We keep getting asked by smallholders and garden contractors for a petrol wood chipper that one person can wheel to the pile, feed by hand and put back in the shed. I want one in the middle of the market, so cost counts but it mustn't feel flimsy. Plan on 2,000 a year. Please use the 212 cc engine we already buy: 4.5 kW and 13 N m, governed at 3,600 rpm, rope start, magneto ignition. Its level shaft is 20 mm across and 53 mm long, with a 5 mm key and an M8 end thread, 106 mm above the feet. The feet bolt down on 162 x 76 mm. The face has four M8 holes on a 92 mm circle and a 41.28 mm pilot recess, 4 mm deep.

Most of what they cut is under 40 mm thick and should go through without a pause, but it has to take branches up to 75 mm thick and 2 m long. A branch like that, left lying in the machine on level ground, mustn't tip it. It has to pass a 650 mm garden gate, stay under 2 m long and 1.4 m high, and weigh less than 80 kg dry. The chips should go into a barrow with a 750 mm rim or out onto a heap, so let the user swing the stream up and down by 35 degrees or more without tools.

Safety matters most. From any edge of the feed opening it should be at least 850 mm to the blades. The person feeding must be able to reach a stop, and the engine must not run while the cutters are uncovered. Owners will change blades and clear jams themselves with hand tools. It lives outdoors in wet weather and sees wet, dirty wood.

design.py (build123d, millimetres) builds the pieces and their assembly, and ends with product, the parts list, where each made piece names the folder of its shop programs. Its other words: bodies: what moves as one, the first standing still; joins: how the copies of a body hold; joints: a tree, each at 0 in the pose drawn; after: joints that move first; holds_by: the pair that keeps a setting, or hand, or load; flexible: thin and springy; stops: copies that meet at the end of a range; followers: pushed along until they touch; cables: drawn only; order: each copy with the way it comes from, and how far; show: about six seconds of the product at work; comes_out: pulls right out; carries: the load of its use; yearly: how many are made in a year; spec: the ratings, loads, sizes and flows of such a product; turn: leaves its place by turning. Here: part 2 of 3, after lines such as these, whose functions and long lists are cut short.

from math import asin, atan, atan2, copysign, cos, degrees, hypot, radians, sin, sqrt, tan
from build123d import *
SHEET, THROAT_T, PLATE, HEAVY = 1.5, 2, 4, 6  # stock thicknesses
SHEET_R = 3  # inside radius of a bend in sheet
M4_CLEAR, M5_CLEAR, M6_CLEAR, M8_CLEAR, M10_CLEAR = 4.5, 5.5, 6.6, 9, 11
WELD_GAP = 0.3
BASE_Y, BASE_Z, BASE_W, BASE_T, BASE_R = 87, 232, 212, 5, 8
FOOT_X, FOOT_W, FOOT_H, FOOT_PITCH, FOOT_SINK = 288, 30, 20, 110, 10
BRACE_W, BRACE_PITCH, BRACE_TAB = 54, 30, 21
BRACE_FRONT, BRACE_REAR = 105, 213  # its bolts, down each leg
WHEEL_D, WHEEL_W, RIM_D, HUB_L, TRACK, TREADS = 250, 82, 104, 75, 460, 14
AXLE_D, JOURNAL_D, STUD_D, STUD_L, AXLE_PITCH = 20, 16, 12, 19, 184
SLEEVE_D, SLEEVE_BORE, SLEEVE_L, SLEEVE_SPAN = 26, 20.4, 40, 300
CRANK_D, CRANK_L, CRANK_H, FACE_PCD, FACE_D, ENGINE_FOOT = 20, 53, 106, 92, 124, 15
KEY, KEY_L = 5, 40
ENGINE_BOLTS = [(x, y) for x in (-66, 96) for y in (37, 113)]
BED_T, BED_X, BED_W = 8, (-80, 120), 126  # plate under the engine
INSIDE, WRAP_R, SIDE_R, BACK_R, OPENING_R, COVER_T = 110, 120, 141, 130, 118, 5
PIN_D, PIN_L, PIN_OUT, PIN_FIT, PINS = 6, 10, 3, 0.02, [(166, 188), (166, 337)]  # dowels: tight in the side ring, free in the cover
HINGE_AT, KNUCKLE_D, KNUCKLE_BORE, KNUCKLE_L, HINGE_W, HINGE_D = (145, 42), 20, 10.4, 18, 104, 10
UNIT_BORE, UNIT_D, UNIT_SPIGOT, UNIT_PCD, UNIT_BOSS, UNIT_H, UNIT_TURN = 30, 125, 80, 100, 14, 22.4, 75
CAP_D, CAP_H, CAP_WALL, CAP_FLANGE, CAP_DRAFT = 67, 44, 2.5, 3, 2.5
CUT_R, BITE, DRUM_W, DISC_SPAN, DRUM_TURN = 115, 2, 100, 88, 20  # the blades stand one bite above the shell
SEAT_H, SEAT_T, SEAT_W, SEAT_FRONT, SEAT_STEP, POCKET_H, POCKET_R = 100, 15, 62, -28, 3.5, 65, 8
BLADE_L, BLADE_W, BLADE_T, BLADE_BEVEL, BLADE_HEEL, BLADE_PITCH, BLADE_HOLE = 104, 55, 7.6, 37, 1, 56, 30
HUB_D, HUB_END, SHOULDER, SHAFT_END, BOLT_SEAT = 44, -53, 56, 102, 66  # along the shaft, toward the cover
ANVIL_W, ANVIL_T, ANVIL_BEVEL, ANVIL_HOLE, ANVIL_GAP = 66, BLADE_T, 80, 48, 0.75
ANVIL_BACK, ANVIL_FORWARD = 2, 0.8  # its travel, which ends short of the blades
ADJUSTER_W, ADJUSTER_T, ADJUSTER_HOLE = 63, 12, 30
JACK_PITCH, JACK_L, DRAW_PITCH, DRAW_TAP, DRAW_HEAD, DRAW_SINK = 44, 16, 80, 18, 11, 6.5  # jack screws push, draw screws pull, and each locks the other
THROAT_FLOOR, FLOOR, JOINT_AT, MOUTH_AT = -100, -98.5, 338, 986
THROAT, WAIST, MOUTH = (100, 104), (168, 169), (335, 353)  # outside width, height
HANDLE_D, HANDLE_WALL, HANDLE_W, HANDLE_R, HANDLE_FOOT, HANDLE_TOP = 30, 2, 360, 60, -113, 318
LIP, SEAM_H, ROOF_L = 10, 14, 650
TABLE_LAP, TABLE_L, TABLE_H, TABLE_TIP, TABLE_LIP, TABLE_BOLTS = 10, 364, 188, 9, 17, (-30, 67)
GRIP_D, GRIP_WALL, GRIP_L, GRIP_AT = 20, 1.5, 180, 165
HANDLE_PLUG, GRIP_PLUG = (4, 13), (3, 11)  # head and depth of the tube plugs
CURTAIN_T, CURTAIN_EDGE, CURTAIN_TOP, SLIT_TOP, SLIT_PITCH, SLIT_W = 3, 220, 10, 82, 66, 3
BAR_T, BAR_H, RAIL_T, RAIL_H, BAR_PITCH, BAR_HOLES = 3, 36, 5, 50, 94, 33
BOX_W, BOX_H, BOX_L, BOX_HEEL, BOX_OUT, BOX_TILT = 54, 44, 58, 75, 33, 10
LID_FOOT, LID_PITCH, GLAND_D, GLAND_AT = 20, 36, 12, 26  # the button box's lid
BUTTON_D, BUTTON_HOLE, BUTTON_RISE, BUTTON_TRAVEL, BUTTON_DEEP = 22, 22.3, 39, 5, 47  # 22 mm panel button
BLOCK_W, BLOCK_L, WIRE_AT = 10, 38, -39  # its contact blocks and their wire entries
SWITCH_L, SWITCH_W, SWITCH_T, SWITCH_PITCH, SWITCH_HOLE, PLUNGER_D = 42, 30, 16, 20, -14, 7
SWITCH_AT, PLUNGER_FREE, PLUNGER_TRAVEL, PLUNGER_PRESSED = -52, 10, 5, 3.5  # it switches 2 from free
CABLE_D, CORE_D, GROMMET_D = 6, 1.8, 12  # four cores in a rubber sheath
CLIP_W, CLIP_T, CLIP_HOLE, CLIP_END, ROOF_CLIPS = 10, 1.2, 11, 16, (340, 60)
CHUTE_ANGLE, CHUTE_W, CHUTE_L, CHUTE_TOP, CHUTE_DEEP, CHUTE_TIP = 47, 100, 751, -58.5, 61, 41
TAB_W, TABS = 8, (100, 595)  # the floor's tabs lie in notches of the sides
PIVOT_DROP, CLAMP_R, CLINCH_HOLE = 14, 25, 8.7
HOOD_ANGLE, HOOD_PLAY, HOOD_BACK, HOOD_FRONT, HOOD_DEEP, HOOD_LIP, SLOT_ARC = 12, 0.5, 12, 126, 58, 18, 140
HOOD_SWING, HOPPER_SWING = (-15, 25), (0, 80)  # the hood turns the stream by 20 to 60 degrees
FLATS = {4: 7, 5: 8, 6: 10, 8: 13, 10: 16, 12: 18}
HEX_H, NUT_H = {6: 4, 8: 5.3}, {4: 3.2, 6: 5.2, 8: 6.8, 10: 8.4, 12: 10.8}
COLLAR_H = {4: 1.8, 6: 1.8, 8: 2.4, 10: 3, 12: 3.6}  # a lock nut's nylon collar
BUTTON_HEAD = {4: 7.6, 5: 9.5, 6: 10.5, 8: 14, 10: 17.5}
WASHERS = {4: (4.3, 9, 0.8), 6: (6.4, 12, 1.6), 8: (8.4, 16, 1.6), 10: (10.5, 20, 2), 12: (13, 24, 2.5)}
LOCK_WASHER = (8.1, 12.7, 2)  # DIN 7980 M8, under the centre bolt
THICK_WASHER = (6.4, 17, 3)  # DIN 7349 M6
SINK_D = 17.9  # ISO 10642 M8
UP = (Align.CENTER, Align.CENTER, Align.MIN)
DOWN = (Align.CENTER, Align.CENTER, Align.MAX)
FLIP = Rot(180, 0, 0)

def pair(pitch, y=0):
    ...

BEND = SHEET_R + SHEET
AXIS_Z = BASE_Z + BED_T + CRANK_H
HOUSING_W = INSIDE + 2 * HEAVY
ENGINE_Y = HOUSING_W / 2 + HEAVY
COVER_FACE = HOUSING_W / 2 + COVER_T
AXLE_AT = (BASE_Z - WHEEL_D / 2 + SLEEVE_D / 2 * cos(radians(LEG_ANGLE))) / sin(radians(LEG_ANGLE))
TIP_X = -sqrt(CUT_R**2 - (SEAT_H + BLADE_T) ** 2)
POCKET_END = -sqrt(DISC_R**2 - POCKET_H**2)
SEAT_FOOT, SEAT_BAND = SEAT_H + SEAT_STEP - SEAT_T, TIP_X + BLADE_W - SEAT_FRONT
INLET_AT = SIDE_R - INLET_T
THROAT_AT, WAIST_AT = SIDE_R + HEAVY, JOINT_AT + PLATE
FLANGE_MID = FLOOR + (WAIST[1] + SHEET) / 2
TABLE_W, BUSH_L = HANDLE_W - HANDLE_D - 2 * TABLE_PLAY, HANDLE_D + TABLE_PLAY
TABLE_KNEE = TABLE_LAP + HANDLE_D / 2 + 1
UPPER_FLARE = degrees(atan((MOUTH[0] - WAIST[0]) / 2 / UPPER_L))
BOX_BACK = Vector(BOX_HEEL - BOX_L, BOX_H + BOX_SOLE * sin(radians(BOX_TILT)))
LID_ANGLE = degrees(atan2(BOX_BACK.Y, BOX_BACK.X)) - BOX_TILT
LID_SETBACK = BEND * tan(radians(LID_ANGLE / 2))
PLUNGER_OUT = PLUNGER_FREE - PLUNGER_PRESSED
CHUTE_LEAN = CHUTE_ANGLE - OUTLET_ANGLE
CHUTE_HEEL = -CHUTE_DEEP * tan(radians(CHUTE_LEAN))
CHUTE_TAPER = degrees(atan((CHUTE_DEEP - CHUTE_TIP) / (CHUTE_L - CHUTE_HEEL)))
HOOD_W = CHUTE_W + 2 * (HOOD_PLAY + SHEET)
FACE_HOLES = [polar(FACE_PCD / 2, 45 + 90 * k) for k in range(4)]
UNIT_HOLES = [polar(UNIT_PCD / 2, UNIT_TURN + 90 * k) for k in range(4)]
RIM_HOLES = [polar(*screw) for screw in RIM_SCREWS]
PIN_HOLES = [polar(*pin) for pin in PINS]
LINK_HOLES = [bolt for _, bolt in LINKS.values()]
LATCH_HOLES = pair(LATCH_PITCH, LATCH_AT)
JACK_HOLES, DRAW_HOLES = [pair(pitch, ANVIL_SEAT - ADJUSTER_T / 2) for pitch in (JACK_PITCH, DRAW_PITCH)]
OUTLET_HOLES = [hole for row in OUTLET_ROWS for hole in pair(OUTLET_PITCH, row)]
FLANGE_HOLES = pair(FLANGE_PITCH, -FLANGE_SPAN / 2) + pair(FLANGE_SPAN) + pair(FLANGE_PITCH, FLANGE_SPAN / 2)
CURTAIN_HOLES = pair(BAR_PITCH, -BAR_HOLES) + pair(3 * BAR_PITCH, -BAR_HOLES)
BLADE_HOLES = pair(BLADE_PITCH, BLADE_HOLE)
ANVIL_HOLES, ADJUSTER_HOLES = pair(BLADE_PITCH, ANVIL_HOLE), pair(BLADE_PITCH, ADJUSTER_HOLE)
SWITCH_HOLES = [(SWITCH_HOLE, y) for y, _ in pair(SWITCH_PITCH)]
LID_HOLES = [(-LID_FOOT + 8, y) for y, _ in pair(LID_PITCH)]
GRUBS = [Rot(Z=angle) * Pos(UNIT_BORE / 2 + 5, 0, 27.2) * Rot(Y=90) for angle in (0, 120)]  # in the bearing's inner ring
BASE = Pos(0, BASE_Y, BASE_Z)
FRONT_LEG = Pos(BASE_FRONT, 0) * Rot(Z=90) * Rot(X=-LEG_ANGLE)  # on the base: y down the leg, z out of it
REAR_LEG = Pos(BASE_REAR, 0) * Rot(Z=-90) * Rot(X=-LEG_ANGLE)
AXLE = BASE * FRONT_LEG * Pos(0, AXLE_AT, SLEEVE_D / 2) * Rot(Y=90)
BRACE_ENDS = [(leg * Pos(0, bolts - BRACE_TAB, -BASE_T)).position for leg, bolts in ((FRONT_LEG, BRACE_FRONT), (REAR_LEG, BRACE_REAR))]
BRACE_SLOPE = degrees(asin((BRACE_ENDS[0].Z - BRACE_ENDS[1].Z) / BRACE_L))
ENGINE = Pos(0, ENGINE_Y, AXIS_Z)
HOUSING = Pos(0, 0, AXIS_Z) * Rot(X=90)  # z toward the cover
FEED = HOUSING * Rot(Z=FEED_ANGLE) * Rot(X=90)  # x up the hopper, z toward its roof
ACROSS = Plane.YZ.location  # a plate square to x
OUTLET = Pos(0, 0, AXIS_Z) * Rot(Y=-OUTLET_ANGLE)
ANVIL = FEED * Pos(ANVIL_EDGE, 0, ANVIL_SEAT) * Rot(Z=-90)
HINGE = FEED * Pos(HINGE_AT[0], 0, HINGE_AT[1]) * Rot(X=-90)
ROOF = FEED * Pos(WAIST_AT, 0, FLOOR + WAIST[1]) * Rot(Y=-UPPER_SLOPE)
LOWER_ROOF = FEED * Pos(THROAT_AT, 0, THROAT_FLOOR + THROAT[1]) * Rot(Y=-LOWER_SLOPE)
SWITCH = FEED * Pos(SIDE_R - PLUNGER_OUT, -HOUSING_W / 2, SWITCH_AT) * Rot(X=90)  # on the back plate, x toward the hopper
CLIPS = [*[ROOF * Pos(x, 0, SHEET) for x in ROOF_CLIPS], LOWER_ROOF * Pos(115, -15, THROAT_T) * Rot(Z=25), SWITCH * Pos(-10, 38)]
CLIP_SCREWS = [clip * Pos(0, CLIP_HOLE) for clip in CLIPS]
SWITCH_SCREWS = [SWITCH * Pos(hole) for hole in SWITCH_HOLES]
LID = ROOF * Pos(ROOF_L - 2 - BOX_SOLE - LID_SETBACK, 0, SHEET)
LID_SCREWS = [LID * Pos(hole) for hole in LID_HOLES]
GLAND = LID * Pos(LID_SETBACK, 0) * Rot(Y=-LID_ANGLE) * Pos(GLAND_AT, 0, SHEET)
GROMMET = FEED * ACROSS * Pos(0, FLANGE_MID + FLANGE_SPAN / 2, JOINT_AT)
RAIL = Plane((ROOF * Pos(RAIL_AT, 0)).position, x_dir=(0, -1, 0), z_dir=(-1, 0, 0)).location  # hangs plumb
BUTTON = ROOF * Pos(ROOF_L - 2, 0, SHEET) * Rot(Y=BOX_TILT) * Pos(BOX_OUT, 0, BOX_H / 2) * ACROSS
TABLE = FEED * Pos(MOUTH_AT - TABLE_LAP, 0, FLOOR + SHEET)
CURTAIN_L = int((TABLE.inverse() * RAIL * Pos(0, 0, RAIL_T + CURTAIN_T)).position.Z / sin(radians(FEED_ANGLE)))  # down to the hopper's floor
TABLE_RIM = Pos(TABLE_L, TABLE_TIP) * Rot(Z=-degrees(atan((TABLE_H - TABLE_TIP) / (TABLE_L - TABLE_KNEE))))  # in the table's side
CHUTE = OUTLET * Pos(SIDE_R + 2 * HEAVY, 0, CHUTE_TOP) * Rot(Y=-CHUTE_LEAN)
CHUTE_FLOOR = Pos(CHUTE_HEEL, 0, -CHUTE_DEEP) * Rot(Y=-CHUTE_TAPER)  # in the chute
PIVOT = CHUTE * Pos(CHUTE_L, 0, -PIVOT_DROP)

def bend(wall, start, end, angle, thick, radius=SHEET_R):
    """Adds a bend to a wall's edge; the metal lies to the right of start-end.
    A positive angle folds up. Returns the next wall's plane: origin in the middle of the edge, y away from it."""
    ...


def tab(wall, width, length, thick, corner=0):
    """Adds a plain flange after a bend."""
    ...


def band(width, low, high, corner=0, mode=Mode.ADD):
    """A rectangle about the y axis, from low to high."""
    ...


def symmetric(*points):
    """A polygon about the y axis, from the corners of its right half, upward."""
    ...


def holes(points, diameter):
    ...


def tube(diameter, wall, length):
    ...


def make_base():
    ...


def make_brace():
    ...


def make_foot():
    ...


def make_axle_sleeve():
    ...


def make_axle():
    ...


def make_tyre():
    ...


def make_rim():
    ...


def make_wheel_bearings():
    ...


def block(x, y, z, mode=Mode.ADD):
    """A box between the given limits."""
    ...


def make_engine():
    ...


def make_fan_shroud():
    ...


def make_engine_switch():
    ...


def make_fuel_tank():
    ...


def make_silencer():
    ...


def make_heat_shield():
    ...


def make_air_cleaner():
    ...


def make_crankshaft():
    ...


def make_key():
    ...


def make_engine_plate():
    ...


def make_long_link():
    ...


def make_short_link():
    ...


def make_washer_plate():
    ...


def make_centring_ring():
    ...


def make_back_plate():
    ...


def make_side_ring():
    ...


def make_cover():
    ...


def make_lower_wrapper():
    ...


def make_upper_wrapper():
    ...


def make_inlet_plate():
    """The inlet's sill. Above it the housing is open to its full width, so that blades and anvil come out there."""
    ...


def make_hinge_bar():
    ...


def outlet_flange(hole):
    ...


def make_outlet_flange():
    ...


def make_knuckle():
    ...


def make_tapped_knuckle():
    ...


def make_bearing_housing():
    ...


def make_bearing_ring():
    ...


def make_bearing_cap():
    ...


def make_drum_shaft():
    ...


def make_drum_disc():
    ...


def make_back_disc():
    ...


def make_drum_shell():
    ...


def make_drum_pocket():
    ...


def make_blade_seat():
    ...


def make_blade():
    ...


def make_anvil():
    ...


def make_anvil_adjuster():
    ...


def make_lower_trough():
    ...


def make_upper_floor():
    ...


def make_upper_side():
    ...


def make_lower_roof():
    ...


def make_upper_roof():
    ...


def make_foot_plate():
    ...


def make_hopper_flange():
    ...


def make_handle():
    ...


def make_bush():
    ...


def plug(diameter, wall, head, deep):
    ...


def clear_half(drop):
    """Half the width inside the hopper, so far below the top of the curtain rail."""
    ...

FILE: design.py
def strip(top, bottom, play, hole, thick):
    with BuildPart() as piece:
        with BuildSketch():
            symmetric(*[(clear_half(drop) - play, -drop) for drop in (bottom, top)])
            holes(CURTAIN_HOLES, hole)
        extrude(amount=thick)
    return piece.part


def make_curtain_rail():
    return strip(0, RAIL_H, 0.1, 5, RAIL_T)


def make_clamp_bar():
    return strip(CURTAIN_TOP, CURTAIN_TOP + BAR_H, 2, M5_CLEAR, BAR_T)

def make_curtain():
    slits = [(k * SLIT_PITCH, -SLIT_TOP) for k in range(-2, 3)]
    short, edge = CURTAIN_EDGE, 2 * SLIT_PITCH
    with BuildPart() as curtain:
        with BuildSketch():
            symmetric((clear_half(CURTAIN_L) - 3, -CURTAIN_L), (edge - 3, -short - 70), (edge - SLIT_W / 2, -short),
                      (clear_half(short) - 3, -short), (clear_half(CURTAIN_TOP) - 3, -CURTAIN_TOP))
            with Locations(*slits):
                Rectangle(SLIT_W, CURTAIN_L, align=(Align.CENTER, Align.MAX), mode=Mode.SUBTRACT)
            holes(slits + CURTAIN_HOLES, M5_CLEAR)
        extrude(amount=CURTAIN_T)
    return curtain.part


def make_table():
    half, side = TABLE_W / 2 - BEND, Plane.XZ.offset(TABLE_W / 2 - SHEET)
    knee, tip = (TABLE_KNEE, TABLE_H), (TABLE_L, TABLE_TIP)
    with BuildPart() as table:
        block((0, TABLE_L), (-half, 0), (0, SHEET))
        bend(Plane.XY, (TABLE_L, -half), (0, -half), 90, SHEET)
        with BuildSketch(side):
            Polygon((0, BEND), (TABLE_L, BEND), tip, knee, (0, TABLE_H), align=None)
            with Locations(TABLE_RIM * Pos(-GRIP_AT - 5, -31)):
                RectangleRounded(132, 40, 14, mode=Mode.SUBTRACT)  # hand hole
            with Locations(*[(TABLE_LAP, bolt - FLOOR - SHEET) for bolt in TABLE_BOLTS]):
                SlotOverall(16, M6_CLEAR, rotation=90, mode=Mode.SUBTRACT)
        extrude(amount=SHEET)
        tab(bend(side, knee, tip, 90, SHEET), (Vector(tip) - Vector(knee)).length, LIP, SHEET, 5)
        mirror(about=Plane.XZ)
        block((TABLE_L, TABLE_L + 2), (3 - half, half - 3), (0, SHEET))
        tab(bend(Plane.XY, (TABLE_L + 2, half - 3), (TABLE_L + 2, 3 - half), -90, SHEET), 2 * half - 6, TABLE_LIP, SHEET, 10)
    return table.part


def make_grip():
    return tube(GRIP_D, GRIP_WALL, GRIP_L)


def make_button_bracket():
    panel, x, y, half = Plane.XY.offset(-SHEET), BOX_W / 2 - BEND, BOX_H / 2 - BEND, BOX_H / 2
    heel = BOX_BACK.Y - half
    with BuildPart() as bracket:  # folded with relieved corners, which are welded shut
        block((0, x), (-y, y), (-SHEET, 0))
        bend(panel, (x, y), (x, -y), -90, SHEET)
        with BuildSketch(Plane.YZ.offset(BOX_W / 2 - SHEET)):  # the sides stand on the roof
            Polygon((half, -BEND), (-half, -BEND), (-half, -BOX_OUT), (-heel, -BOX_HEEL), (half, -BOX_L), align=None)
        extrude(amount=SHEET)
        mirror(about=Plane.YZ)
        for side, length in ((1, BOX_L), (-1, BOX_OUT)):
            tab(bend(panel, (-side * x, side * y), (side * x, side * y), -90, SHEET), BOX_W - 2 * SHEET - 1, length - BEND, SHEET)
        Hole(BUTTON_HOLE / 2)
    return bracket.part


def make_box_lid():
    half = BOX_W / 2
    with BuildPart() as lid:  # closes the back of the button's box
        with BuildSketch() as foot:
            Rectangle(LID_FOOT, BOX_W, align=(Align.MAX, Align.CENTER))
            fillet(foot.vertices().group_by(Axis.X)[0], 4)
            holes(LID_HOLES, M4_CLEAR)
        extrude(amount=SHEET)
        with BuildSketch(bend(Plane.XY, (0, half), (0, -half), LID_ANGLE, SHEET)):
            band(BOX_W, 0, BOX_BACK.length - LID_SETBACK)
            holes([(0, GLAND_AT - LID_SETBACK)], GLAND_D + 0.2)
        extrude(amount=SHEET)
    return lid.part


def make_stop_body():
    with BuildPart() as body:
        Cylinder(14.75, 11, align=UP)
        fillet(body.edges().group_by(Axis.Z)[-1], 1.2)
        Cylinder(BUTTON_D / 2, 13, align=DOWN)
        with Locations((0, 0, 11)):
            Hole(9.15, BUTTON_TRAVEL + 1)
    return body.part


def make_stop_head():
    with BuildPart() as head:
        with Locations((0, 0, BUTTON_RISE)):
            Cylinder(20, 19, align=DOWN)
            fillet(head.edges().group_by(Axis.Z)[-1], 9.5)
            Cylinder(9, BUTTON_RISE - 10, align=DOWN)
    return head.part


def make_stop_nut():
    with BuildPart() as ring:
        with BuildSketch(Plane.XY.offset(-2)):
            Circle(14.5)
            with PolarLocations(14.5, 12):
                Circle(1.45, mode=Mode.SUBTRACT)
            holes([(0, 0)], BUTTON_D)
        extrude(amount=-6)
    return ring.part


def make_stop_contacts():
    with BuildPart() as contacts:
        with BuildSketch(Plane.XY.offset(-13)):
            RectangleRounded(29.5, 29.5, 2)
        extrude(amount=-6)
        with Locations(*[(x, 0, -19) for x, _ in pair(BLOCK_W)]):
            Box(BLOCK_W - 0.3, BLOCK_L, BUTTON_DEEP - 19, align=DOWN)
        with Locations((0, 0, WIRE_AT)), GridLocations(BLOCK_W, BLOCK_L, 2, 2):
            Box(4.5, 12, 4.5, mode=Mode.SUBTRACT)
        with Locations((0, 0, -BUTTON_DEEP)), GridLocations(BLOCK_W, BLOCK_L - 10, 2, 2):
            Cylinder(3.25, 3, align=UP, mode=Mode.SUBTRACT)
            with Locations((0, 0, 1)):
                Cylinder(2.75, 2.4, align=UP)  # terminal screws
                Box(5.5, 1, 1.6, mode=Mode.SUBTRACT)
    return contacts.part


def make_switch_body():
    with BuildPart() as body:
        block((-SWITCH_L, 0), (-SWITCH_W / 2, SWITCH_W / 2), (0, SWITCH_T))
        fillet(body.edges().filter_by(Axis.Z), 2)
        with Locations(*SWITCH_HOLES):
            Hole(2.1)
        with Locations(Pos(0, 0, SWITCH_T / 2) * Rot(Y=90)):
            Cylinder(6, 3, align=UP)
            Hole(PLUNGER_D / 2 + 0.05, 10)
    return body.part


def make_switch_plunger():
    with BuildPart() as plunger:
        with Locations(Pos(PLUNGER_OUT, 0, SWITCH_T / 2) * Rot(Y=90)):
            Cylinder(PLUNGER_D / 2, 14, align=DOWN)
        fillet(plunger.edges().group_by(Axis.X)[-1], 2)
    return plunger.part


def make_cable_clip():
    middle = CABLE_D / 2 + CLIP_T
    with BuildPart() as clip:
        with BuildSketch(Plane.YZ):
            Rectangle(CLIP_END, 2 * CLIP_T, align=Align.MIN)
            with Locations((0, middle)):
                Circle(middle)
            holes([(0, middle)], CABLE_D)
        extrude(amount=CLIP_W / 2, both=True)
        with Locations((0, CLIP_HOLE)):
            Hole(2.2)
    return clip.part


def make_grommet():
    with BuildPart() as grommet:
        with Locations((0, 0, PLATE)):
            Cylinder(GROMMET_D / 2 + 2, 2, align=UP)
        with Locations((0, 0, -PLATE)):
            Cone(GROMMET_D / 2 - 0.5, GROMMET_D / 2 + 0.8, 3, align=DOWN)  # the lip that is pushed through
        Cylinder(GROMMET_D / 2, 2 * PLATE)
        Hole(CABLE_D / 2 + 1)
    return grommet.part


def make_gland():
    with BuildPart() as gland:
        with BuildSketch():
            RegularPolygon(7.5, 6, major_radius=False)
        extrude(amount=3.5)
        Cylinder(GLAND_D / 2, 16)
        with Locations((0, 0, 5.5)):
            Cylinder(8.35, 16.5, align=UP)
        chamfer(gland.edges().group_by(Axis.Z)[-1], 2.3)
        Hole(CABLE_D / 2)
    return gland.part


# Chute and deflector

def make_chute_flange():
    return outlet_flange(M6_CLEAR)

def make_chute():
    top, half = Plane.XY.offset(-SHEET), CHUTE_W / 2 - BEND
    last = radians(90 + HOOD_ANGLE - CHUTE_ANGLE - HOOD_SWING[1])
    reach = PIVOT_DROP - SHEET_R + sqrt(SHEET_R**2 - (SHEET_R - HOOD_PLAY) ** 2)
    nose = (reach + (CHUTE_TIP - PIVOT_DROP) * sin(last)) / cos(last)  # stops the deflector
    with BuildPart() as chute:
        block((0, CHUTE_L + 2), (-half, 0), (-SHEET, 0))
        bend(top, (CHUTE_L + 2, -half), (0, -half), -90, SHEET)
        with BuildSketch(Plane.XZ.offset(CHUTE_W / 2 - SHEET)):
            Polygon((0, -BEND), (CHUTE_HEEL, -CHUTE_DEEP), (CHUTE_L + nose, -CHUTE_TIP), (CHUTE_L + 11, 2 - PIVOT_DROP), (CHUTE_L + 2, -BEND), align=None)
            holes([(CHUTE_L, -PIVOT_DROP)], M6_CLEAR)
            holes([(CHUTE_L - CLAMP_R, -PIVOT_DROP)], CLINCH_HOLE)
        extrude(amount=SHEET)
        with Locations(*[CHUTE_FLOOR * Pos(x, 0) for x in TABS]):
            Box(TAB_W + WELD_GAP, 2 * CHUTE_W, 2 * SHEET, mode=Mode.SUBTRACT)
        mirror(about=Plane.XZ)
    return chute.part

def make_chute_floor():
    with BuildPart() as floor:
        with BuildSketch():
            with Locations((SHEET * tan(radians(CHUTE_LEAN + CHUTE_TAPER)), 0)):
                Rectangle(CHUTE_L - CHUTE_HEEL - 10, CHUTE_W - 2 * SHEET, align=(Align.MIN, Align.CENTER))
            with Locations(*[(x, 0) for x in TABS]):
                RectangleRounded(TAB_W, CHUTE_W + 2 * SHEET, 1)
        extrude(amount=SHEET)
    return floor.part


def make_deflector():
    top, half, brim = Plane.XY.offset(PIVOT_DROP), HOOD_W / 2 - BEND, PIVOT_DROP - SHEET_R
    stud = 180 + CHUTE_ANGLE - HOOD_ANGLE + HOOD_SWING[0] + degrees((M6_CLEAR - 6) / 2 / CLAMP_R)
    with BuildPart() as hood:
        block((-HOOD_BACK, HOOD_FRONT), (-half, 0), (PIVOT_DROP, PIVOT_DROP + SHEET))
        bend(top, (HOOD_FRONT, -half), (-HOOD_BACK, -half), -90, SHEET)
        with BuildSketch(Plane.XZ.offset(HOOD_W / 2 - SHEET)):
            with BuildLine():
                Line((HOOD_FRONT, brim), (-HOOD_BACK, brim))
                RadiusArc((-HOOD_BACK, brim), (-43, -25), -40)
                FilletPolyline((-43, -25), (-43, -HOOD_DEEP), (40, -HOOD_DEEP), radius=14)
                RadiusArc((40, -HOOD_DEEP), (HOOD_FRONT, brim), -92)
            make_face()
            holes([(0, 0)], M6_CLEAR)
            SlotArc(Edge.make_circle(CLAMP_R, start_angle=stud, end_angle=stud + SLOT_ARC), M6_CLEAR, mode=Mode.SUBTRACT)
        extrude(amount=SHEET)
        mirror(about=Plane.XZ)
        block((HOOD_FRONT, HOOD_FRONT + 2), (2 - half, half - 2), (PIVOT_DROP, PIVOT_DROP + SHEET))
        tab(bend(top, (HOOD_FRONT + 2, half - 2), (HOOD_FRONT + 2, 2 - half), 80, SHEET), 2 * half - 4, HOOD_LIP, SHEET, 8)
    return hood.part


def make_clamp_lever():
    with BuildPart() as lever:
        for x, z, width, height in ((0, 18, 11, 9), (20, 23, 10, 8), (63, 35, 12, 7)):
            with BuildSketch(Plane.YZ.offset(x)):
                with Locations((0, z)):
                    RectangleRounded(width, height, 2.5)
        loft(ruled=True)
        with Locations((0, 0, 6)):
            Cone(9.25, 8, 20, align=UP)
        Cylinder(6.5, 6, align=UP)
        Cylinder(3, 16, align=DOWN)
    return lever.part


def make_wing_screw():
    with BuildPart() as screw:
        with BuildSketch(Plane.XZ):
            with Locations(*[Pos(side * 8.5, 9.5) * Rot(Z=side * 35) for side in (-1, 1)]):
                SlotOverall(17, 10)
        extrude(amount=1.2, both=True)
        Cone(6.5, 5, 8, align=UP)
        Cylinder(3, 12, align=DOWN)
    return screw.part


# Standard fasteners

def screw(standard, d, length):
    with BuildPart() as piece:
        Cylinder(d / 2, length, align=DOWN)
        chamfer(piece.edges().group_by(Axis.Z)[0], 0.6)
        if standard == "ISO4017":
            with BuildSketch():
                RegularPolygon(FLATS[d] / 2, 6, major_radius=False)
            extrude(amount=HEX_H[d])
            return piece.part
        top = {"ISO7380": 0.55 * d, "ISO4762": d}.get(standard, 0)
        if standard == "ISO7380":
            rim = BUTTON_HEAD[d] / 2
            with BuildSketch(Plane.XZ):
                with BuildLine():
                    Polyline((0.4 * rim, top), (0, top), (0, 0), (rim, 0), (rim, 0.15 * top))
                    RadiusArc((rim, 0.15 * top), (0.4 * rim, top), -rim)
                make_face()
            revolve(axis=Axis.Z)
        elif standard == "ISO4762":
            Cylinder(FLATS[d] / 2, d, align=UP)
        elif standard == "ISO10642":
            Cone(d / 2, SINK_D / 2, (SINK_D - d) / 2, align=DOWN)
        with BuildSketch(Plane.XY.offset(top)):
            RegularPolygon(0.3 * d, 6, major_radius=False)
        extrude(amount=-0.35 * d, mode=Mode.SUBTRACT)
    return piece.part


def nut(standard, d):
    with BuildPart() as piece:
        with BuildSketch():
            RegularPolygon(FLATS[d] / 2, 6, major_radius=False)
        extrude(amount=d / 2 if standard == "ISO4035" else NUT_H[d])
        if standard == "ISO10511":
            Cylinder(0.46 * FLATS[d], NUT_H[d] + COLLAR_H[d], align=UP)
        Hole(d / 2)
    return piece.part


def washer(bore, outside, thick):
    with BuildPart() as piece:
        Cylinder(outside / 2, thick, align=UP)
        Hole(bore / 2)
    return piece.part


def make_hopper_screw():
    with BuildPart() as piece:
        with Locations((0, 0, 1)):
            add(screw("ISO7380", 8, 17))
        Cylinder(8.75, 1, align=UP)
    return piece.part


def make_dowel():
    with BuildPart() as pin:
        Cylinder(PIN_D / 2, PIN_L, align=UP)
        chamfer(pin.edges().filter_by(GeomType.CIRCLE), 0.6)
    return pin.part


def make_clinch_nut():
    with BuildPart() as piece:
        Cylinder(5.5, 4, align=UP)
        Cylinder(CLINCH_HOLE / 2, 0.9, align=DOWN)
        Hole(3)
    return piece.part


FASTENERS = {
    "Brace screw": "ISO7380 M8x20", "Brace nut": "ISO10511 M8", "Foot bolt": "ISO4017 M6x25", "Foot washer": "ISO7089 M6", "Foot nut": "ISO10511 M6",
    "Axle screw": "ISO4017 M8x16", "Wheel washer": "ISO7089 M12", "Wheel nut": "ISO10511 M12",
    "Engine bolt": "ISO4017 M8x40", "Engine washer": "ISO7089 M8", "Engine nut": "ISO10511 M8", "Link screw": "ISO4017 M6x16",
    "Housing screw": "ISO4017 M8x30", "Housing washer": "ISO7089 M8", "Switch screw": "ISO4762 M4x20", "Frame clip screw": "ISO7380 M4x8",
    "Anvil screw": "ISO10642 M8x16", "Anvil washer": "ISO7089 M8", "Adjuster bolt": "ISO4017 M8x16", "Jack screw": f"ISO4026 M8x{JACK_L}", "Draw screw": "ISO4762 M6x25",
    "Blade screw": "ISO10642 M8x20", "Centre bolt": "ISO4762 M8x100", "Cover screw": "ISO7380 M6x12", "Cover washer": "ISO7089 M6",
    "Grub screw": "ISO4026 M6x5", "Bearing bolt": "ISO7380 M10x50", "Bearing nut": "ISO4032 M10", "Cap washer": "ISO7089 M10", "Cap nut": "ISO10511 M10",
    "Hinge bolt": f"ISO4762 M{HINGE_D}x100", "Flange screw": "ISO7380 M8x20", "Flange nut": "ISO10511 M8",
    "Roof screw": "ISO7380 M4x12", "Roof nut": "ISO10511 M4", "Clip washer": "ISO7089 M4",
    "Curtain screw": "ISO7380 M5x12", "Table screw": "ISO7380 M6x45", "Table washer": "ISO7089 M6", "Table nut": "ISO10511 M6",
    "Chute screw": "ISO7380 M6x12", "Pivot screw": "ISO7380 M6x12", "Pivot nut": "ISO10511 M6",
}


def fasteners(name, places):
    standard, size = FASTENERS[name].split(" M")
    d, *length = map(int, size.split("x"))
    piece = screw(standard, d, *length) if length else washer(*WASHERS[d]) if standard == "ISO7089" else nut(standard, d)
    return copies(piece, places)


def copies(piece, places):
    return [place * piece for place in places]


def at(frame, points, z=0, turn=Location()):
    return [frame * Pos(x, y, z) * turn for x, y in points]


def moved(places, z, turn=Location()):
    return [place * Pos(0, 0, z) * turn for place in places]


def both(frame, z):
    """Facing outward, z to each side of a frame whose y runs across the machine; the near side first."""
    return [frame * Rot(X=angle) * Pos(0, 0, z) for angle in (90, -90)]


if __name__ == "__main__":
    ends = [AXLE * FLIP, AXLE]
    wheels = moved(ends, TRACK / 2)
    brace_bolts = at(BASE * FRONT_LEG, pair(BRACE_PITCH, BRACE_FRONT)) + at(BASE * REAR_LEG, pair(BRACE_PITCH, BRACE_REAR))
    foot_bolts = at(Pos(FOOT_X, BASE_Y) * Rot(Z=90), pair(FOOT_PITCH))
    axle_bolts = at(BASE * FRONT_LEG, pair(AXLE_PITCH, AXLE_AT))
    engine_bolts = at(Pos(0, ENGINE_Y), ENGINE_BOLTS, BASE_Z)
    drum = HOUSING * Rot(Z=DRUM_TURN)
    halves = [drum, drum * Rot(Z=180)]
    seats = [half * Rot(X=-90) * Rot(Z=-90) for half in halves]  # y back from the edge, z away from the axis
    blades = [seat * Pos(0, TIP_X, SEAT_H) for seat in seats]
    unit = HOUSING * Pos(0, 0, COVER_FACE)
    inlet = FEED * ACROSS
    joint = inlet * Pos(0, FLANGE_MID, JOINT_AT)
    walls = [FEED * Pos(WAIST_AT, side * WAIST[0] / 2, FLOOR) * Rot(Z=side * UPPER_FLARE) * Rot(X=90) * Pos(0, 0, z) for side, z in ((1, 0), (-1, -SHEET))]
    outlet = OUTLET * ACROSS
    table_bolts = [side for bolt in TABLE_BOLTS for side in both(FEED * Pos(MOUTH_AT, 0, bolt), TABLE_W / 2)]
    grips = [TABLE * Plane.XZ.offset(side * (TABLE_W + GRIP_D) / 2).location * TABLE_RIM * Pos(-GRIP_AT, SHEET_R - GRIP_D / 2) * Rot(Y=90) for side in (-1, 1)]
    knuckles = [HINGE * Pos(0, 0, side * (HINGE_W / 2 - z)) for side in (1, -1) for z in (KNUCKLE_L / 2, 1.5 * KNUCKLE_L + 0.5)]
    roof_screws = moved(CLIP_SCREWS[:2], -SHEET, FLIP) + moved(CLIP_SCREWS[2:3], -THROAT_T, FLIP) + moved(LID_SCREWS, -SHEET, FLIP)
    on_clips = moved(CLIP_SCREWS, 2 * CLIP_T + WASHERS[4][2])
    clamps = both(PIVOT * Pos(-CLAMP_R, 0), HOOD_W / 2)
    assembly = Compound(children=[
        BASE * make_base(),  # Base-1
        BASE * Pos(BRACE_ENDS[0]) * Rot(Y=BRACE_SLOPE) * make_brace(),  # Brace-1
        *fasteners("Brace screw", brace_bolts),  # Brace screw
        *fasteners("Brace nut", moved(brace_bolts, -BASE_T - PLATE, FLIP)),  # Brace nut
        Pos(FOOT_X, BASE_Y) * make_foot(),  # Foot-1
        *fasteners("Foot washer", moved(foot_bolts, FOOT_SINK, FLIP)),  # Foot washer
        *fasteners("Foot bolt", moved(foot_bolts, FOOT_SINK - WASHERS[6][2], FLIP)),  # Foot bolt
        *fasteners("Foot nut", moved(foot_bolts, FOOT_H + BASE_T)),  # Foot nut
        *copies(make_axle_sleeve(), moved(ends, (SLEEVE_SPAN - SLEEVE_L) / 2)),  # Axle sleeve
        AXLE * make_axle(),  # Axle-1
        *copies(washer(M8_CLEAR, 28, (SLEEVE_D - AXLE_D) / 2), axle_bolts),  # Axle washer
        *fasteners("Axle screw", moved(axle_bolts, -BASE_T, FLIP)),  # Axle screw
        *copies(make_tyre(), wheels),  # Tyre
        *copies(make_rim(), wheels),  # Rim
        *copies(make_wheel_bearings(), wheels),  # Wheel bearings
        *fasteners("Wheel washer", moved(wheels, HUB_L / 2)),  # Wheel washer
        *fasteners("Wheel nut", moved(wheels, HUB_L / 2 + WASHERS[12][2])),  # Wheel nut
        Pos(0, ENGINE_Y, BASE_Z) * make_engine_plate(),  # Engine plate-1
        HOUSING * Pos(0, 0, -ENGINE_Y) * make_long_link(),  # Long link-1
        HOUSING * Pos(0, 0, -ENGINE_Y) * make_short_link(),  # Short link-1
        ENGINE * make_engine(),  # Engine-1
        ENGINE * make_fan_shroud(),  # Fan shroud-1
        ENGINE * make_engine_switch(),  # Engine switch-1
        ENGINE * make_fuel_tank(),  # Fuel tank-1
        ENGINE * make_silencer(),  # Silencer-1
        ENGINE * make_heat_shield(),  # Heat shield-1
        ENGINE * make_air_cleaner(),  # Air cleaner-1
        drum * Pos(0, 0, -ENGINE_Y) * make_crankshaft(),  # Crankshaft-1
        *fasteners("Engine bolt", moved(engine_bolts, -BASE_T, FLIP)),  # Engine bolt
        *fasteners("Engine washer", moved(engine_bolts, BED_T + ENGINE_FOOT)),  # Engine washer
        *fasteners("Engine nut", moved(engine_bolts, BED_T + ENGINE_FOOT + WASHERS[8][2])),  # Engine nut
        HOUSING * Pos(0, 0, -ENGINE_Y) * make_washer_plate(),  # Washer plate-1
        HOUSING * Pos(0, 0, -HOUSING_W / 2) * make_centring_ring(),  # Centring ring-1
        HOUSING * Pos(0, 0, -HOUSING_W / 2) * make_back_plate(),  # Back plate-1
        HOUSING * make_lower_wrapper(),  # Lower wrapper-1
        HOUSING * make_upper_wrapper(),  # Upper wrapper-1
        HOUSING * Pos(0, 0, INSIDE / 2) * make_side_ring(),  # Side ring-1
        inlet * Pos(0, 0, INLET_AT) * make_inlet_plate(),  # Inlet plate-1
        inlet * Pos(0, 0, INLET_AT) * make_hinge_bar(),  # Hinge bar-1
        outlet * Pos(0, 0, SIDE_R) * make_outlet_flange(),  # Outlet flange-1
        *copies(make_knuckle(), knuckles[:2] + knuckles[3:]),  # Knuckle
        knuckles[2] * make_tapped_knuckle(),  # Tapped knuckle-1
        *copies(make_dowel(), at(HOUSING, PIN_HOLES, HOUSING_W / 2 + PIN_OUT - PIN_L)),  # Dowel
        SWITCH * make_switch_body(),  # Interlock switch-1
        SWITCH * make_switch_plunger(),  # Interlock plunger-1
        *fasteners("Switch screw", moved(SWITCH_SCREWS, SWITCH_T)),  # Switch screw
        *fasteners("Housing washer", at(HOUSING, FACE_HOLES, -INSIDE / 2)),  # Housing washer
        *fasteners("Housing screw", at(HOUSING, FACE_HOLES, WASHERS[8][2] - INSIDE / 2)),  # Housing screw
        *copies(washer(*THICK_WASHER), at(HOUSING, LINK_HOLES, -ENGINE_Y, FLIP)),  # Link washer
        *fasteners("Link screw", at(HOUSING, LINK_HOLES, -ENGINE_Y - THICK_WASHER[2], FLIP)),  # Link screw
        ANVIL * Pos(0, 0, -ADJUSTER_T) * make_anvil_adjuster(),  # Anvil adjuster-1
        ANVIL * make_anvil(),  # Anvil-1
        *fasteners("Anvil screw", at(ANVIL, ANVIL_HOLES, ANVIL_T)),  # Anvil screw
        *fasteners("Anvil washer", at(ANVIL, ADJUSTER_HOLES, -ADJUSTER_T - PLATE, FLIP)),  # Anvil washer
        *fasteners("Adjuster bolt", at(ANVIL, ADJUSTER_HOLES, -ADJUSTER_T - PLATE - WASHERS[8][2], FLIP)),  # Adjuster bolt
        *fasteners("Jack screw", at(inlet, JACK_HOLES, SIDE_R - ANVIL_BACK)),  # Jack screw
        *fasteners("Draw screw", at(inlet, DRAW_HOLES, SIDE_R - DRAW_SINK)),  # Draw screw
        drum * Pos(CRANK_D / 2, 0, CRANK_L - ENGINE_Y - KEY_L) * make_key(),  # Key-1
        drum * make_drum_shaft(),  # Drum shaft-1
        drum * Pos(0, 0, DISC_SPAN / 2 - HEAVY) * make_drum_disc(),  # Drum disc-1
        drum * Pos(0, 0, -DISC_SPAN / 2) * make_back_disc(),  # Back disc-1
        *copies(make_drum_pocket(), [seat * Pos(0, POCKET_END, POCKET_H - PLATE) for seat in seats]),  # Drum pocket
        *copies(make_blade_seat(), [seat * Pos(0, SEAT_FRONT, SEAT_FOOT) for seat in seats]),  # Blade seat
        *copies(make_drum_shell(), halves),  # Drum shell
        *copies(make_blade(), blades),  # Blade
        *fasteners("Blade screw", [place for blade in blades for place in at(blade, BLADE_HOLES, BLADE_T)]),  # Blade screw
        drum * Pos(0, 0, BOLT_SEAT) * washer(*LOCK_WASHER),  # Lock washer-1
        *fasteners("Centre bolt", moved([drum], BOLT_SEAT + LOCK_WASHER[2])),  # Centre bolt
        HOUSING * Pos(0, 0, HOUSING_W / 2) * make_cover(),  # Cover-1
        *fasteners("Cover washer", at(unit, RIM_HOLES)),  # Cover washer
        *fasteners("Cover screw", at(unit, RIM_HOLES, WASHERS[6][2])),  # Cover screw
        unit * make_bearing_housing(),  # Bearing housing-1
        unit * make_bearing_ring(),  # Bearing inner ring-1
        *fasteners("Grub screw", [unit * grub for grub in GRUBS]),  # Grub screw

        *fasteners("Bearing bolt", at(unit, UNIT_HOLES, -COVER_T, FLIP)),  # Bearing bolt
        *fasteners("Bearing nut", at(unit, UNIT_HOLES, UNIT_BOSS)),  # Bearing nut
        unit * Pos(0, 0, UNIT_H) * make_bearing_cap(),  # Bearing cap-1
        *fasteners("Cap washer", at(unit, UNIT_HOLES, UNIT_H + CAP_FLANGE)),  # Cap washer
        *fasteners("Cap nut", at(unit, UNIT_HOLES, UNIT_H + CAP_FLANGE + WASHERS[10][2])),  # Cap nut
        inlet * Pos(0, 0, SIDE_R) * make_foot_plate(),  # Foot plate-1
        FEED * Pos(THROAT_AT, 0, THROAT_FLOOR) * make_lower_trough(),  # Lower trough-1
        LOWER_ROOF * make_lower_roof(),  # Lower roof-1
        *copies(make_hopper_flange(), [joint * Pos(0, 0, -PLATE), joint]),  # Hopper flange

        *fasteners("Hinge bolt", moved([HINGE], HINGE_W / 2)),  # Hinge bolt
        *copies(make_hopper_screw(), at(inlet, LATCH_HOLES, THROAT_AT)),  # Hopper screw
        FEED * Pos(WAIST_AT, 0, FLOOR) * make_upper_floor(),  # Upper floor-1
        *copies(make_upper_side(), walls),  # Upper side
        ROOF * make_upper_roof(),  # Upper roof-1
        inlet * Pos(0, 0, MOUTH_AT) * make_handle(),  # Handle-1
        *copies(make_bush(), moved(table_bolts, BUSH_L / 2)),  # Bush
        *copies(plug(HANDLE_D, HANDLE_WALL, *HANDLE_PLUG), at(inlet, pair(HANDLE_W, HANDLE_FOOT), MOUTH_AT, Rot(X=90))),  # Handle plug
        *fasteners("Flange screw", at(joint, FLANGE_HOLES, PLATE)),  # Flange screw
        *fasteners("Flange nut", at(joint, FLANGE_HOLES, -PLATE, FLIP)),  # Flange nut
        RAIL * make_curtain_rail(),  # Curtain rail-1
        RAIL * Pos(0, 0, RAIL_T) * make_curtain(),  # Curtain-1
        RAIL * Pos(0, 0, RAIL_T + CURTAIN_T) * make_clamp_bar(),  # Clamp bar-1
        *fasteners("Curtain screw", at(RAIL, CURTAIN_HOLES, RAIL_T + CURTAIN_T + BAR_T)),  # Curtain screw
        BUTTON * make_button_bracket(),  # Button bracket-1
        BUTTON * make_stop_body(),  # Stop button body-1
        BUTTON * make_stop_head(),  # Stop button head-1
        BUTTON * Pos(0, 0, 2 - SHEET) * make_stop_nut(),  # Stop button nut-1
        BUTTON * Rot(Z=90) * make_stop_contacts(),  # Stop button contacts-1
        LID * make_box_lid(),  # Box lid-1
        GLAND * make_gland(),  # Gland-1
        GLAND * Pos(0, 0, -SHEET) * FLIP * nut("ISO4035", GLAND_D),  # Gland nut-1
        GROMMET * make_grommet(),  # Grommet-1
        *copies(make_cable_clip(), CLIPS),  # Cable clip
        *fasteners("Clip washer", moved(CLIP_SCREWS, 2 * CLIP_T)),  # Clip washer
        *fasteners("Roof screw", roof_screws),  # Roof screw
        *fasteners("Roof nut", on_clips[:3] + moved(LID_SCREWS, SHEET)),  # Roof nut
        *fasteners("Frame clip screw", on_clips[3:]),  # Frame clip screw
        TABLE * make_table(),  # Table-1
        *copies(make_grip(), grips),  # Grip
        *copies(plug(GRIP_D, GRIP_WALL, *GRIP_PLUG), moved([grip * end for end in (Location(), FLIP) for grip in grips], GRIP_L / 2)),  # Grip plug
        *fasteners("Table screw", moved(table_bolts, BUSH_L)),  # Table screw
        *fasteners("Table washer", moved(table_bolts, -SHEET, FLIP)),  # Table washer
        *fasteners("Table nut", moved(table_bolts, -SHEET - WASHERS[6][2], FLIP)),  # Table nut
        outlet * Pos(0, 0, SIDE_R + HEAVY) * make_chute_flange(),  # Chute flange-1
        CHUTE * make_chute(),  # Chute-1
        CHUTE * CHUTE_FLOOR * make_chute_floor(),  # Chute floor-1
        *fasteners("Chute screw", at(outlet, OUTLET_HOLES, SIDE_R + 2 * HEAVY)),  # Chute screw
        PIVOT * Rot(Y=CHUTE_ANGLE - HOOD_ANGLE) * make_deflector(),  # Deflector-1
        *fasteners("Pivot screw", both(PIVOT, HOOD_W / 2)),  # Pivot screw
        *fasteners("Pivot nut", moved(both(PIVOT, CHUTE_W / 2), -SHEET, FLIP)),  # Pivot nut
        *copies(make_clinch_nut(), moved(clamps, -2 * SHEET - HOOD_PLAY, FLIP)),  # Clinch nut
        *copies(washer(*THICK_WASHER), clamps),  # Clamp washer
        clamps[0] * Pos(0, 0, THICK_WASHER[2]) * Rot(Z=175) * make_clamp_lever(),  # Clamp lever-1
        clamps[1] * Pos(0, 0, THICK_WASHER[2]) * Rot(Z=-30) * make_wing_screw(),  # Wing screw-1
    ])


def each(name, count):
    return [f"{name}-{k + 1}" for k in range(count)]


def way(frame, x=0, y=0, z=0):
    """A direction of a frame, in the product."""
    return (frame * Pos(x, y, z)).position - frame.position


def put(names, direction=None, travel=60):
    step = {"put": [names] if isinstance(names, str) else names}
    return step | {"from": direction, "travel": travel} if direction else step


def led(names, *moves):
    return {"put": names, "path": moves}


def sides(name, inward=False, travel=60):
    """Two copies, from the near and the far side."""
    return [put(copy, direction, travel) for copy, direction in zip(each(name, 2), (FAR, NEAR) if inward else (NEAR, FAR))]


def group(name, *steps):
    return {"group": name, "steps": list(steps)}


def welds(piece, *others):
    return [[piece, other, "weld"] for other in others]  # MIG fillets


def made(finish, material, *names):
    return {name: {"folder": name.lower().replace(" ", "_"), "material": material, "finish": finish} for name in names}


def bought(unit, material, finish, grams, *threads):
    return {"bought": unit, "material": material, "finish": finish, "grams": grams, "threads": list(threads)}


def thread(male, d, pitch, start, end):
    return {"male": male, "d": d, "pitch": pitch, "from": start, "to": end}


NEAR, FAR, ABOVE, BELOW = Vector(0, -1, 0), Vector(0, 1, 0), Vector(0, 0, 1), Vector(0, 0, -1)
ALONG, ROOFWARD, OUT = way(FEED, x=1), way(FEED, z=1), way(OUTLET, x=1)
FRONT, REAR, RADIAL = way(FRONT_LEG, z=1), way(REAR_LEG, z=1), way(HOUSING * Rot(Z=DRUM_TURN), y=1)
PRESS, RIM, CLAMP = way(BUTTON, z=-1), way(TABLE * Plane.XZ.location * TABLE_RIM, x=1), (PIVOT * Pos(-CLAMP_R, 0)).position
ORANGE, BLACK = "#dc5014 paint", "black paint"
MOTOR = "petrol engine 212 cc, 4.5 kW at 3600 rpm, recoil start, magneto ignition, shaft 20 mm"
WHEEL = "pneumatic wheel 10 inch, 250 x 82, ball bearings, bore 16, 135 kg"
UNIT = "round flange bearing unit UCFC206, shaft 30"  # its two grub screws come with it and are listed apart
STOP = "emergency stop button 22 mm, 40 mm head, twist release, 2 NO"  # each contact earths the magneto
INTERLOCK = "compact limit switch with plunger, 42 x 30 x 16, moulded-in four-core cable, IP67, 2 NC, 3 A 240 V"  # each contact closes and earths the magneto when the hopper lifts
PATCHED = [f"{name} screw" for name in ("Axle", "Housing", "Link", "Jack", "Draw", "Anvil", "Blade", "Cover", "Grub", "Switch", "Frame clip", "Curtain", "Chute")]
PATCHED += ["Centre bolt", "Adjuster bolt", "Hinge bolt"]  # in tapped holes
DRUM_WELDMENT = ["Drum shaft-1", "Drum disc-1", "Back disc-1", *each("Drum pocket", 2), *each("Blade seat", 2), *each("Drum shell", 2)]
HOPPER = [f"{name}-1" for name in ("Foot plate", "Lower trough", "Lower roof", "Upper floor", "Upper roof", "Handle", "Curtain rail", "Curtain", "Clamp bar",
                                   "Button bracket", "Stop button body", "Stop button nut", "Stop button contacts", "Box lid", "Gland", "Gland nut", "Grommet", "Table")]
HOPPER += [copy for name, count in (("Hopper flange", 2), ("Upper side", 2), ("Flange screw", 6), ("Flange nut", 6), ("Curtain screw", 4),
                                    ("Cable clip", 3), ("Clip washer", 3), ("Roof screw", 5), ("Roof nut", 5),
                                    ("Bush", 4), ("Handle plug", 2), ("Grip", 2), ("Grip plug", 4), ("Table screw", 4), ("Table washer", 4), ("Table nut", 4))
           for copy in each(name, count)]
LATCHES = dict(zip(("far screw", "near screw"), LATCH_HOLES))
UNSCREWED = 360 * 8


def on(body, *points):
    return [[body, place.position, direction] for place, direction in points]


def clipped(clip):
    return clip * Pos(0, 0, CABLE_D / 2 + CLIP_T), way(clip, x=-1)


def wired(start, run):
    """A sheathed cable to the engine's stop terminals: from each of two contacts, one core to the ignition, the other to earth."""
    cores = [start(side, contact) + run + on("frame", (ENGINE * Pos(-108, 155 - 5 * side, 32), (1, 0, 0))) for contact in (-1, 1) for side in (-1, 1)]
    return [{"d": d, "finish": "black rubber", "through": through} for d, through in ((CABLE_D, run), *[(CORE_D, core) for core in cores])]


def at_button(side, contact):
    y = contact * BLOCK_W / 2
    return on("hopper", (BUTTON * Pos(side * (BLOCK_L / 2 - 5), y, WIRE_AT), way(BUTTON, x=side)),
              (BUTTON * Pos(side * (BLOCK_L / 2 + 3.5), y, WIRE_AT - 5), PRESS), (BUTTON * Pos(side * 10, y, -BUTTON_DEEP - 4), way(BUTTON, x=-side)))


def at_switch(side, contact):
    return on("frame", (SWITCH * Pos(-SWITCH_L, 0, SWITCH_T / 2) * Rot(X=45 + 45 * contact) * Pos(0, side * CORE_D / 2), -ALONG))


# From the button's box down the roof, through the flanges, and in a slack loop past the hinge to a clip on the housing
BUTTON_RUN = on("hopper", *[(GLAND * Pos(0, 0, z), way(GLAND, z=1)) for z in (-8, 22)], (LID * Pos(-100, 0, 15), way(LID, x=-1, z=-0.3)), clipped(CLIPS[0]), clipped(CLIPS[1]),
                (GROMMET, -ALONG), clipped(CLIPS[2]), (FEED * Pos(205, -58, 44), way(FEED, x=-1, y=-0.5)))
BUTTON_RUN += on("frame", (FEED * Pos(190, -70, -22), way(FEED, x=-0.7, z=-1)), clipped(CLIPS[3]), (ENGINE * Pos(-88, 20, 60), (0, 1, -0.3)), (ENGINE * Pos(-140, 135, 38), (0, 1, 0)))
SWITCH_RUN = on("frame", (SWITCH * Pos(-SWITCH_L - 1, 0, SWITCH_T / 2), -ALONG), (ENGINE * Pos(-88, 22, 14), (0, 1, 0)), (ENGINE * Pos(-140, 135, 26), (0, 1, 0)))


product = {
    "name": "Petrol drum wood chipper",
    "yearly": 2000,
    "pieces": {
        **made(ORANGE, "structural steel S355", "Base"),
        **made(ORANGE, "mild steel S235", "Brace", "Axle sleeve", "Engine plate", "Long link", "Short link", "Back plate", "Hinge bar", "Tapped knuckle",
               "Lower wrapper", "Upper wrapper", "Side ring", "Inlet plate", "Outlet flange", "Knuckle", "Cover", "Foot plate", "Lower trough",
               "Lower roof", "Hopper flange", "Upper floor", "Upper side", "Upper roof", "Handle", "Bush", "Curtain rail", "Clamp bar",
               "Button bracket", "Box lid", "Table", "Grip", "Chute flange"),
        **made(ORANGE, "steel DC01", "Chute", "Chute floor", "Deflector"),
        **made(BLACK, "structural steel S355", "Drum shaft", "Drum disc", "Back disc", "Drum pocket", "Blade seat", "Drum shell"),
        **made("zinc steel", "mild steel S235", "Axle", "Anvil adjuster", "Washer plate"),
        **made("blackened steel", "free-cutting steel 11SMnPb30", "Centring ring"),
        **made("bright steel", "tool steel O1", "Blade", "Anvil"),
        **made("black rubber", "rubber EPDM", "Foot", "Curtain"),
        **made("black plastic", "PA6-GF30", "Bearing cap"),
        **{name: {"bought": size + " with locking patch" * (name in PATCHED)} for name, size in FASTENERS.items()},
        **{name: bought("DIN 7349 washer M6, 17 x 3", "steel", "zinc steel", 5) for name in ("Link washer", "Clamp washer")},
        "Handle plug": bought("tube end plug or cap, plug for tube dia. 30 x 1-2.5", "polyethylene", "black plastic", 4),
        "Grip plug": bought("tube end plug or cap, plug for tube dia. 20 x 1-2", "polyethylene", "black plastic", 2),
        "Axle washer": bought("DIN 440 washer M8, 28 x 3", "steel", "zinc steel", 13),
        "Lock washer": bought("spring lock washer DIN 7980 M8", "spring steel", "zinc steel", 1),
        "Hopper screw": bought("flanged button head screw M8 x 16, ribbed flange, zinc steel", "steel", "zinc steel", 11, thread(True, 8, 1.25, (0, 0, 0), (0, 0, -16))),
        "Cable clip": bought("nylon P-clip 6 mm, 10 wide, M4, black", "PA6", "black plastic", 1) | {"flexible": True},
        "Grommet": bought("push-in rubber grommet for a 12 mm hole, 12 x 8, 8 mm panel", "rubber", "black rubber", 1) | {"flexible": True},
        "Gland": {"bought": f"GLAND M{GLAND_D}"}, "Gland nut": {"bought": f"ISO4035 M{GLAND_D}x1.5"},
        "Interlock switch": bought(INTERLOCK, "zinc die casting", "grey paint", 90),
        "Interlock plunger": bought(INTERLOCK, "stainless steel", "steel", 4),
        "Dowel": {"bought": f"ISO2338 {PIN_D}x{PIN_L}"},
        "Clinch nut": {"bought": "CLINCH M6"},
        "Key": bought("parallel key DIN 6885 B 5 x 5 x 40", "steel C45", "steel", 7),
        "Tyre": bought(WHEEL, "rubber", "black rubber", 1000),
        "Rim": bought(WHEEL, "mild steel S235", "grey paint", 750),
        "Wheel bearings": bought(WHEEL, "bearing steel", "steel", 125),
        "Engine": bought(MOTOR, "cast aluminium", "aluminium", 10700, *[thread(False, 8, 1.25, (x, 0, z), (x, 18, z)) for x, z in FACE_HOLES]),
        "Fan shroud": bought(MOTOR, "pressed steel", BLACK, 1600),
        "Engine switch": bought(MOTOR, "PA6", "red plastic", 15),
        "Fuel tank": bought(MOTOR, "steel", BLACK, 900),
        "Silencer": bought(MOTOR, "steel", "blackened steel", 950),
        "Heat shield": bought(MOTOR, "pressed steel", BLACK, 250),
        "Air cleaner": bought(MOTOR, "PP", "black plastic", 500),
        "Crankshaft": bought(MOTOR, "forged steel", "steel", 250, thread(False, 8, 1.25, (0, 0, CRANK_L), (0, 0, CRANK_L - 25))),
        "Bearing housing": bought(UNIT, "cast iron", "dark grey paint", 1150),
        "Bearing inner ring": bought(UNIT, "bearing steel 100Cr6", "bright steel", 140, *[thread(False, 6, 1, grub.position, (grub * Pos(0, 0, -5)).position) for grub in GRUBS]),
        "Stop button body": bought(STOP, "PA6", "black plastic", 14, thread(True, BUTTON_D, 1.5, (0, 0, -13), (0, 0, -0.5))),
        "Stop button head": bought(STOP, "PA6", "red plastic", 14),
        "Stop button nut": bought(STOP, "PA6", "grey plastic", 4, thread(False, BUTTON_D, 1.5, (0, 0, -8), (0, 0, -2))),
        "Stop button contacts": bought(STOP, "PA6", "grey plastic", 28),
        "Clamp lever": bought("adjustable clamping lever M6 x 16, lever 63 mm, zinc", "zinc die casting", BLACK, 75, thread(True, 6, 1, (0, 0, 0), (0, 0, -16))),
        "Wing screw": bought("wing screw M6 x 12, DIN 316, zinc steel", "steel", "zinc steel", 11, thread(True, 6, 1, (0, 0, 0), (0, 0, -12))),
    },
    "bodies": {
        "frame": ["Base-1"],
        # The anvil, set with tools and then locked by its jack and draw screws, is listed with the frame
        "drum": [*DRUM_WELDMENT, "Crankshaft-1", "Key-1", "Lock washer-1", "Centre bolt-1", "Bearing inner ring-1", *each("Grub screw", 2), *each("Blade", 2), *each("Blade screw", 4)],
        "near wheel": ["Tyre-1", "Rim-1"], "far wheel": ["Tyre-2", "Rim-2"],
        "hopper": [*HOPPER, "Knuckle-2", "Knuckle-3"], "far screw": ["Hopper screw-1"], "near screw": ["Hopper screw-2"],
        "deflector": ["Deflector-1"], "lever": ["Clamp lever-1"], "wing screw": ["Wing screw-1"], "button": ["Stop button head-1"],
        "plunger": ["Interlock plunger-1"],
    },
    "joins": [
        *welds("Base-1", *each("Axle sleeve", 2)),
        *welds("Engine plate-1", "Long link-1", "Short link-1"),
        *[weld for side in ("Back plate-1", "Side ring-1") for weld in welds(side, "Lower wrapper-1", "Upper wrapper-1", "Inlet plate-1", "Hinge bar-1", "Outlet flange-1")],
        *welds("Outlet flange-1", "Lower wrapper-1", "Upper wrapper-1"), *welds("Inlet plate-1", "Lower wrapper-1"),
        *welds("Hinge bar-1", "Upper wrapper-1", "Knuckle-1", "Tapped knuckle-1"),
        ["Centring ring-1", "Back plate-1", "press"], *[[pin, "Side ring-1", "press"] for pin in each("Dowel", 2)],
        *[weld for disc in DRUM_WELDMENT[1:3] for weld in welds(disc, "Drum shaft-1", *DRUM_WELDMENT[3:])],
        *[weld for k in (1, 2) for weld in welds(f"Blade seat-{k}", f"Drum pocket-{k}", f"Drum shell-{k}") + welds(f"Drum pocket-{k}", f"Drum shell-{3 - k}")],  # shut all round
        *welds("Foot plate-1", "Lower trough-1", "Lower roof-1", "Knuckle-2", "Knuckle-3"),
        *welds("Lower trough-1", "Lower roof-1", "Hopper flange-1"), *welds("Lower roof-1", "Hopper flange-1"),
        *[weld for side in each("Upper side", 2) for weld in welds(side, "Upper floor-1", "Upper roof-1", "Hopper flange-2", "Handle-1", "Curtain rail-1")],
        *welds("Upper floor-1", "Hopper flange-2", "Handle-1"),
        *welds("Upper roof-1", "Hopper flange-2", "Curtain rail-1", "Button bracket-1"),
        *welds("Handle-1", *each("Bush", 4)), *welds("Table-1", *each("Grip", 2)),
        *welds("Chute-1", "Chute floor-1", "Chute flange-1"), *welds("Chute floor-1", "Chute flange-1"),
        *[[clinch, "Chute-1", "press"] for clinch in each("Clinch nut", 2)],  # the sheet flows into the nut's knurl and groove
        *[[cap, "Handle-1", "press"] for cap in each("Handle plug", 2)],  # the plugs' ribs bend back and grip like barbs
        *[[cap, grip, "press"] for cap, grip in zip(each("Grip plug", 4), 2 * each("Grip", 2))],
    ],

    "joints": [
        {"name": "drum", "type": "hinge", "on": "frame", "moves": "drum", "at": (0, 0, AXIS_Z), "axis": NEAR},
        *[{"name": wheel, "type": "hinge", "on": "frame", "moves": wheel, "at": AXLE.position, "axis": FAR} for wheel in ("near wheel", "far wheel")],
        *[{"name": name, "type": "screw", "on": "frame", "moves": name, "at": CLAMP, "axis": axis, "pitch": 1, "range": [0, 360 * turns], "comes_out": True}
          for name, axis, turns in (("lever", NEAR, 11), ("wing screw", FAR, 7))],
        {"name": "deflector", "type": "hinge", "on": "frame", "moves": "deflector", "at": PIVOT.position, "axis": FAR, "range": HOOD_SWING,
         "after": {"lever": 180, "wing screw": 180}, "holds_by": ["Clamp washer-1", "Deflector-1"]},
        *[{"name": name, "type": "screw", "on": "frame", "moves": name, "at": (FEED * Pos(SIDE_R, *hole)).position, "axis": ALONG, "pitch": 1.25,
           "range": [0, UNSCREWED], "comes_out": True} for name, hole in LATCHES.items()],  # drawn right out before the hopper swings
        {"name": "hopper", "type": "hinge", "on": "frame", "moves": "hopper", "at": HINGE.position, "axis": FAR, "range": HOPPER_SWING,
         "after": dict.fromkeys(LATCHES, UNSCREWED), "holds_by": ["Hopper screw-1", "Foot plate-1"]},
        {"name": "stop", "type": "slide", "on": "hopper", "moves": "button", "at": BUTTON.position, "axis": PRESS, "range": [0, BUTTON_TRAVEL]},  # latches; a twist frees it
        {"name": "interlock", "type": "slide", "on": "frame", "moves": "plunger", "at": (SWITCH * Pos(0, 0, SWITCH_T / 2)).position, "axis": ALONG,
         "range": [PLUNGER_PRESSED - PLUNGER_TRAVEL, PLUNGER_PRESSED]},
    ],
    "followers": [{"joint": "interlock", "between": ["Interlock plunger-1", "Foot plate-1"], "toward": 1}],  # by the switch's own spring
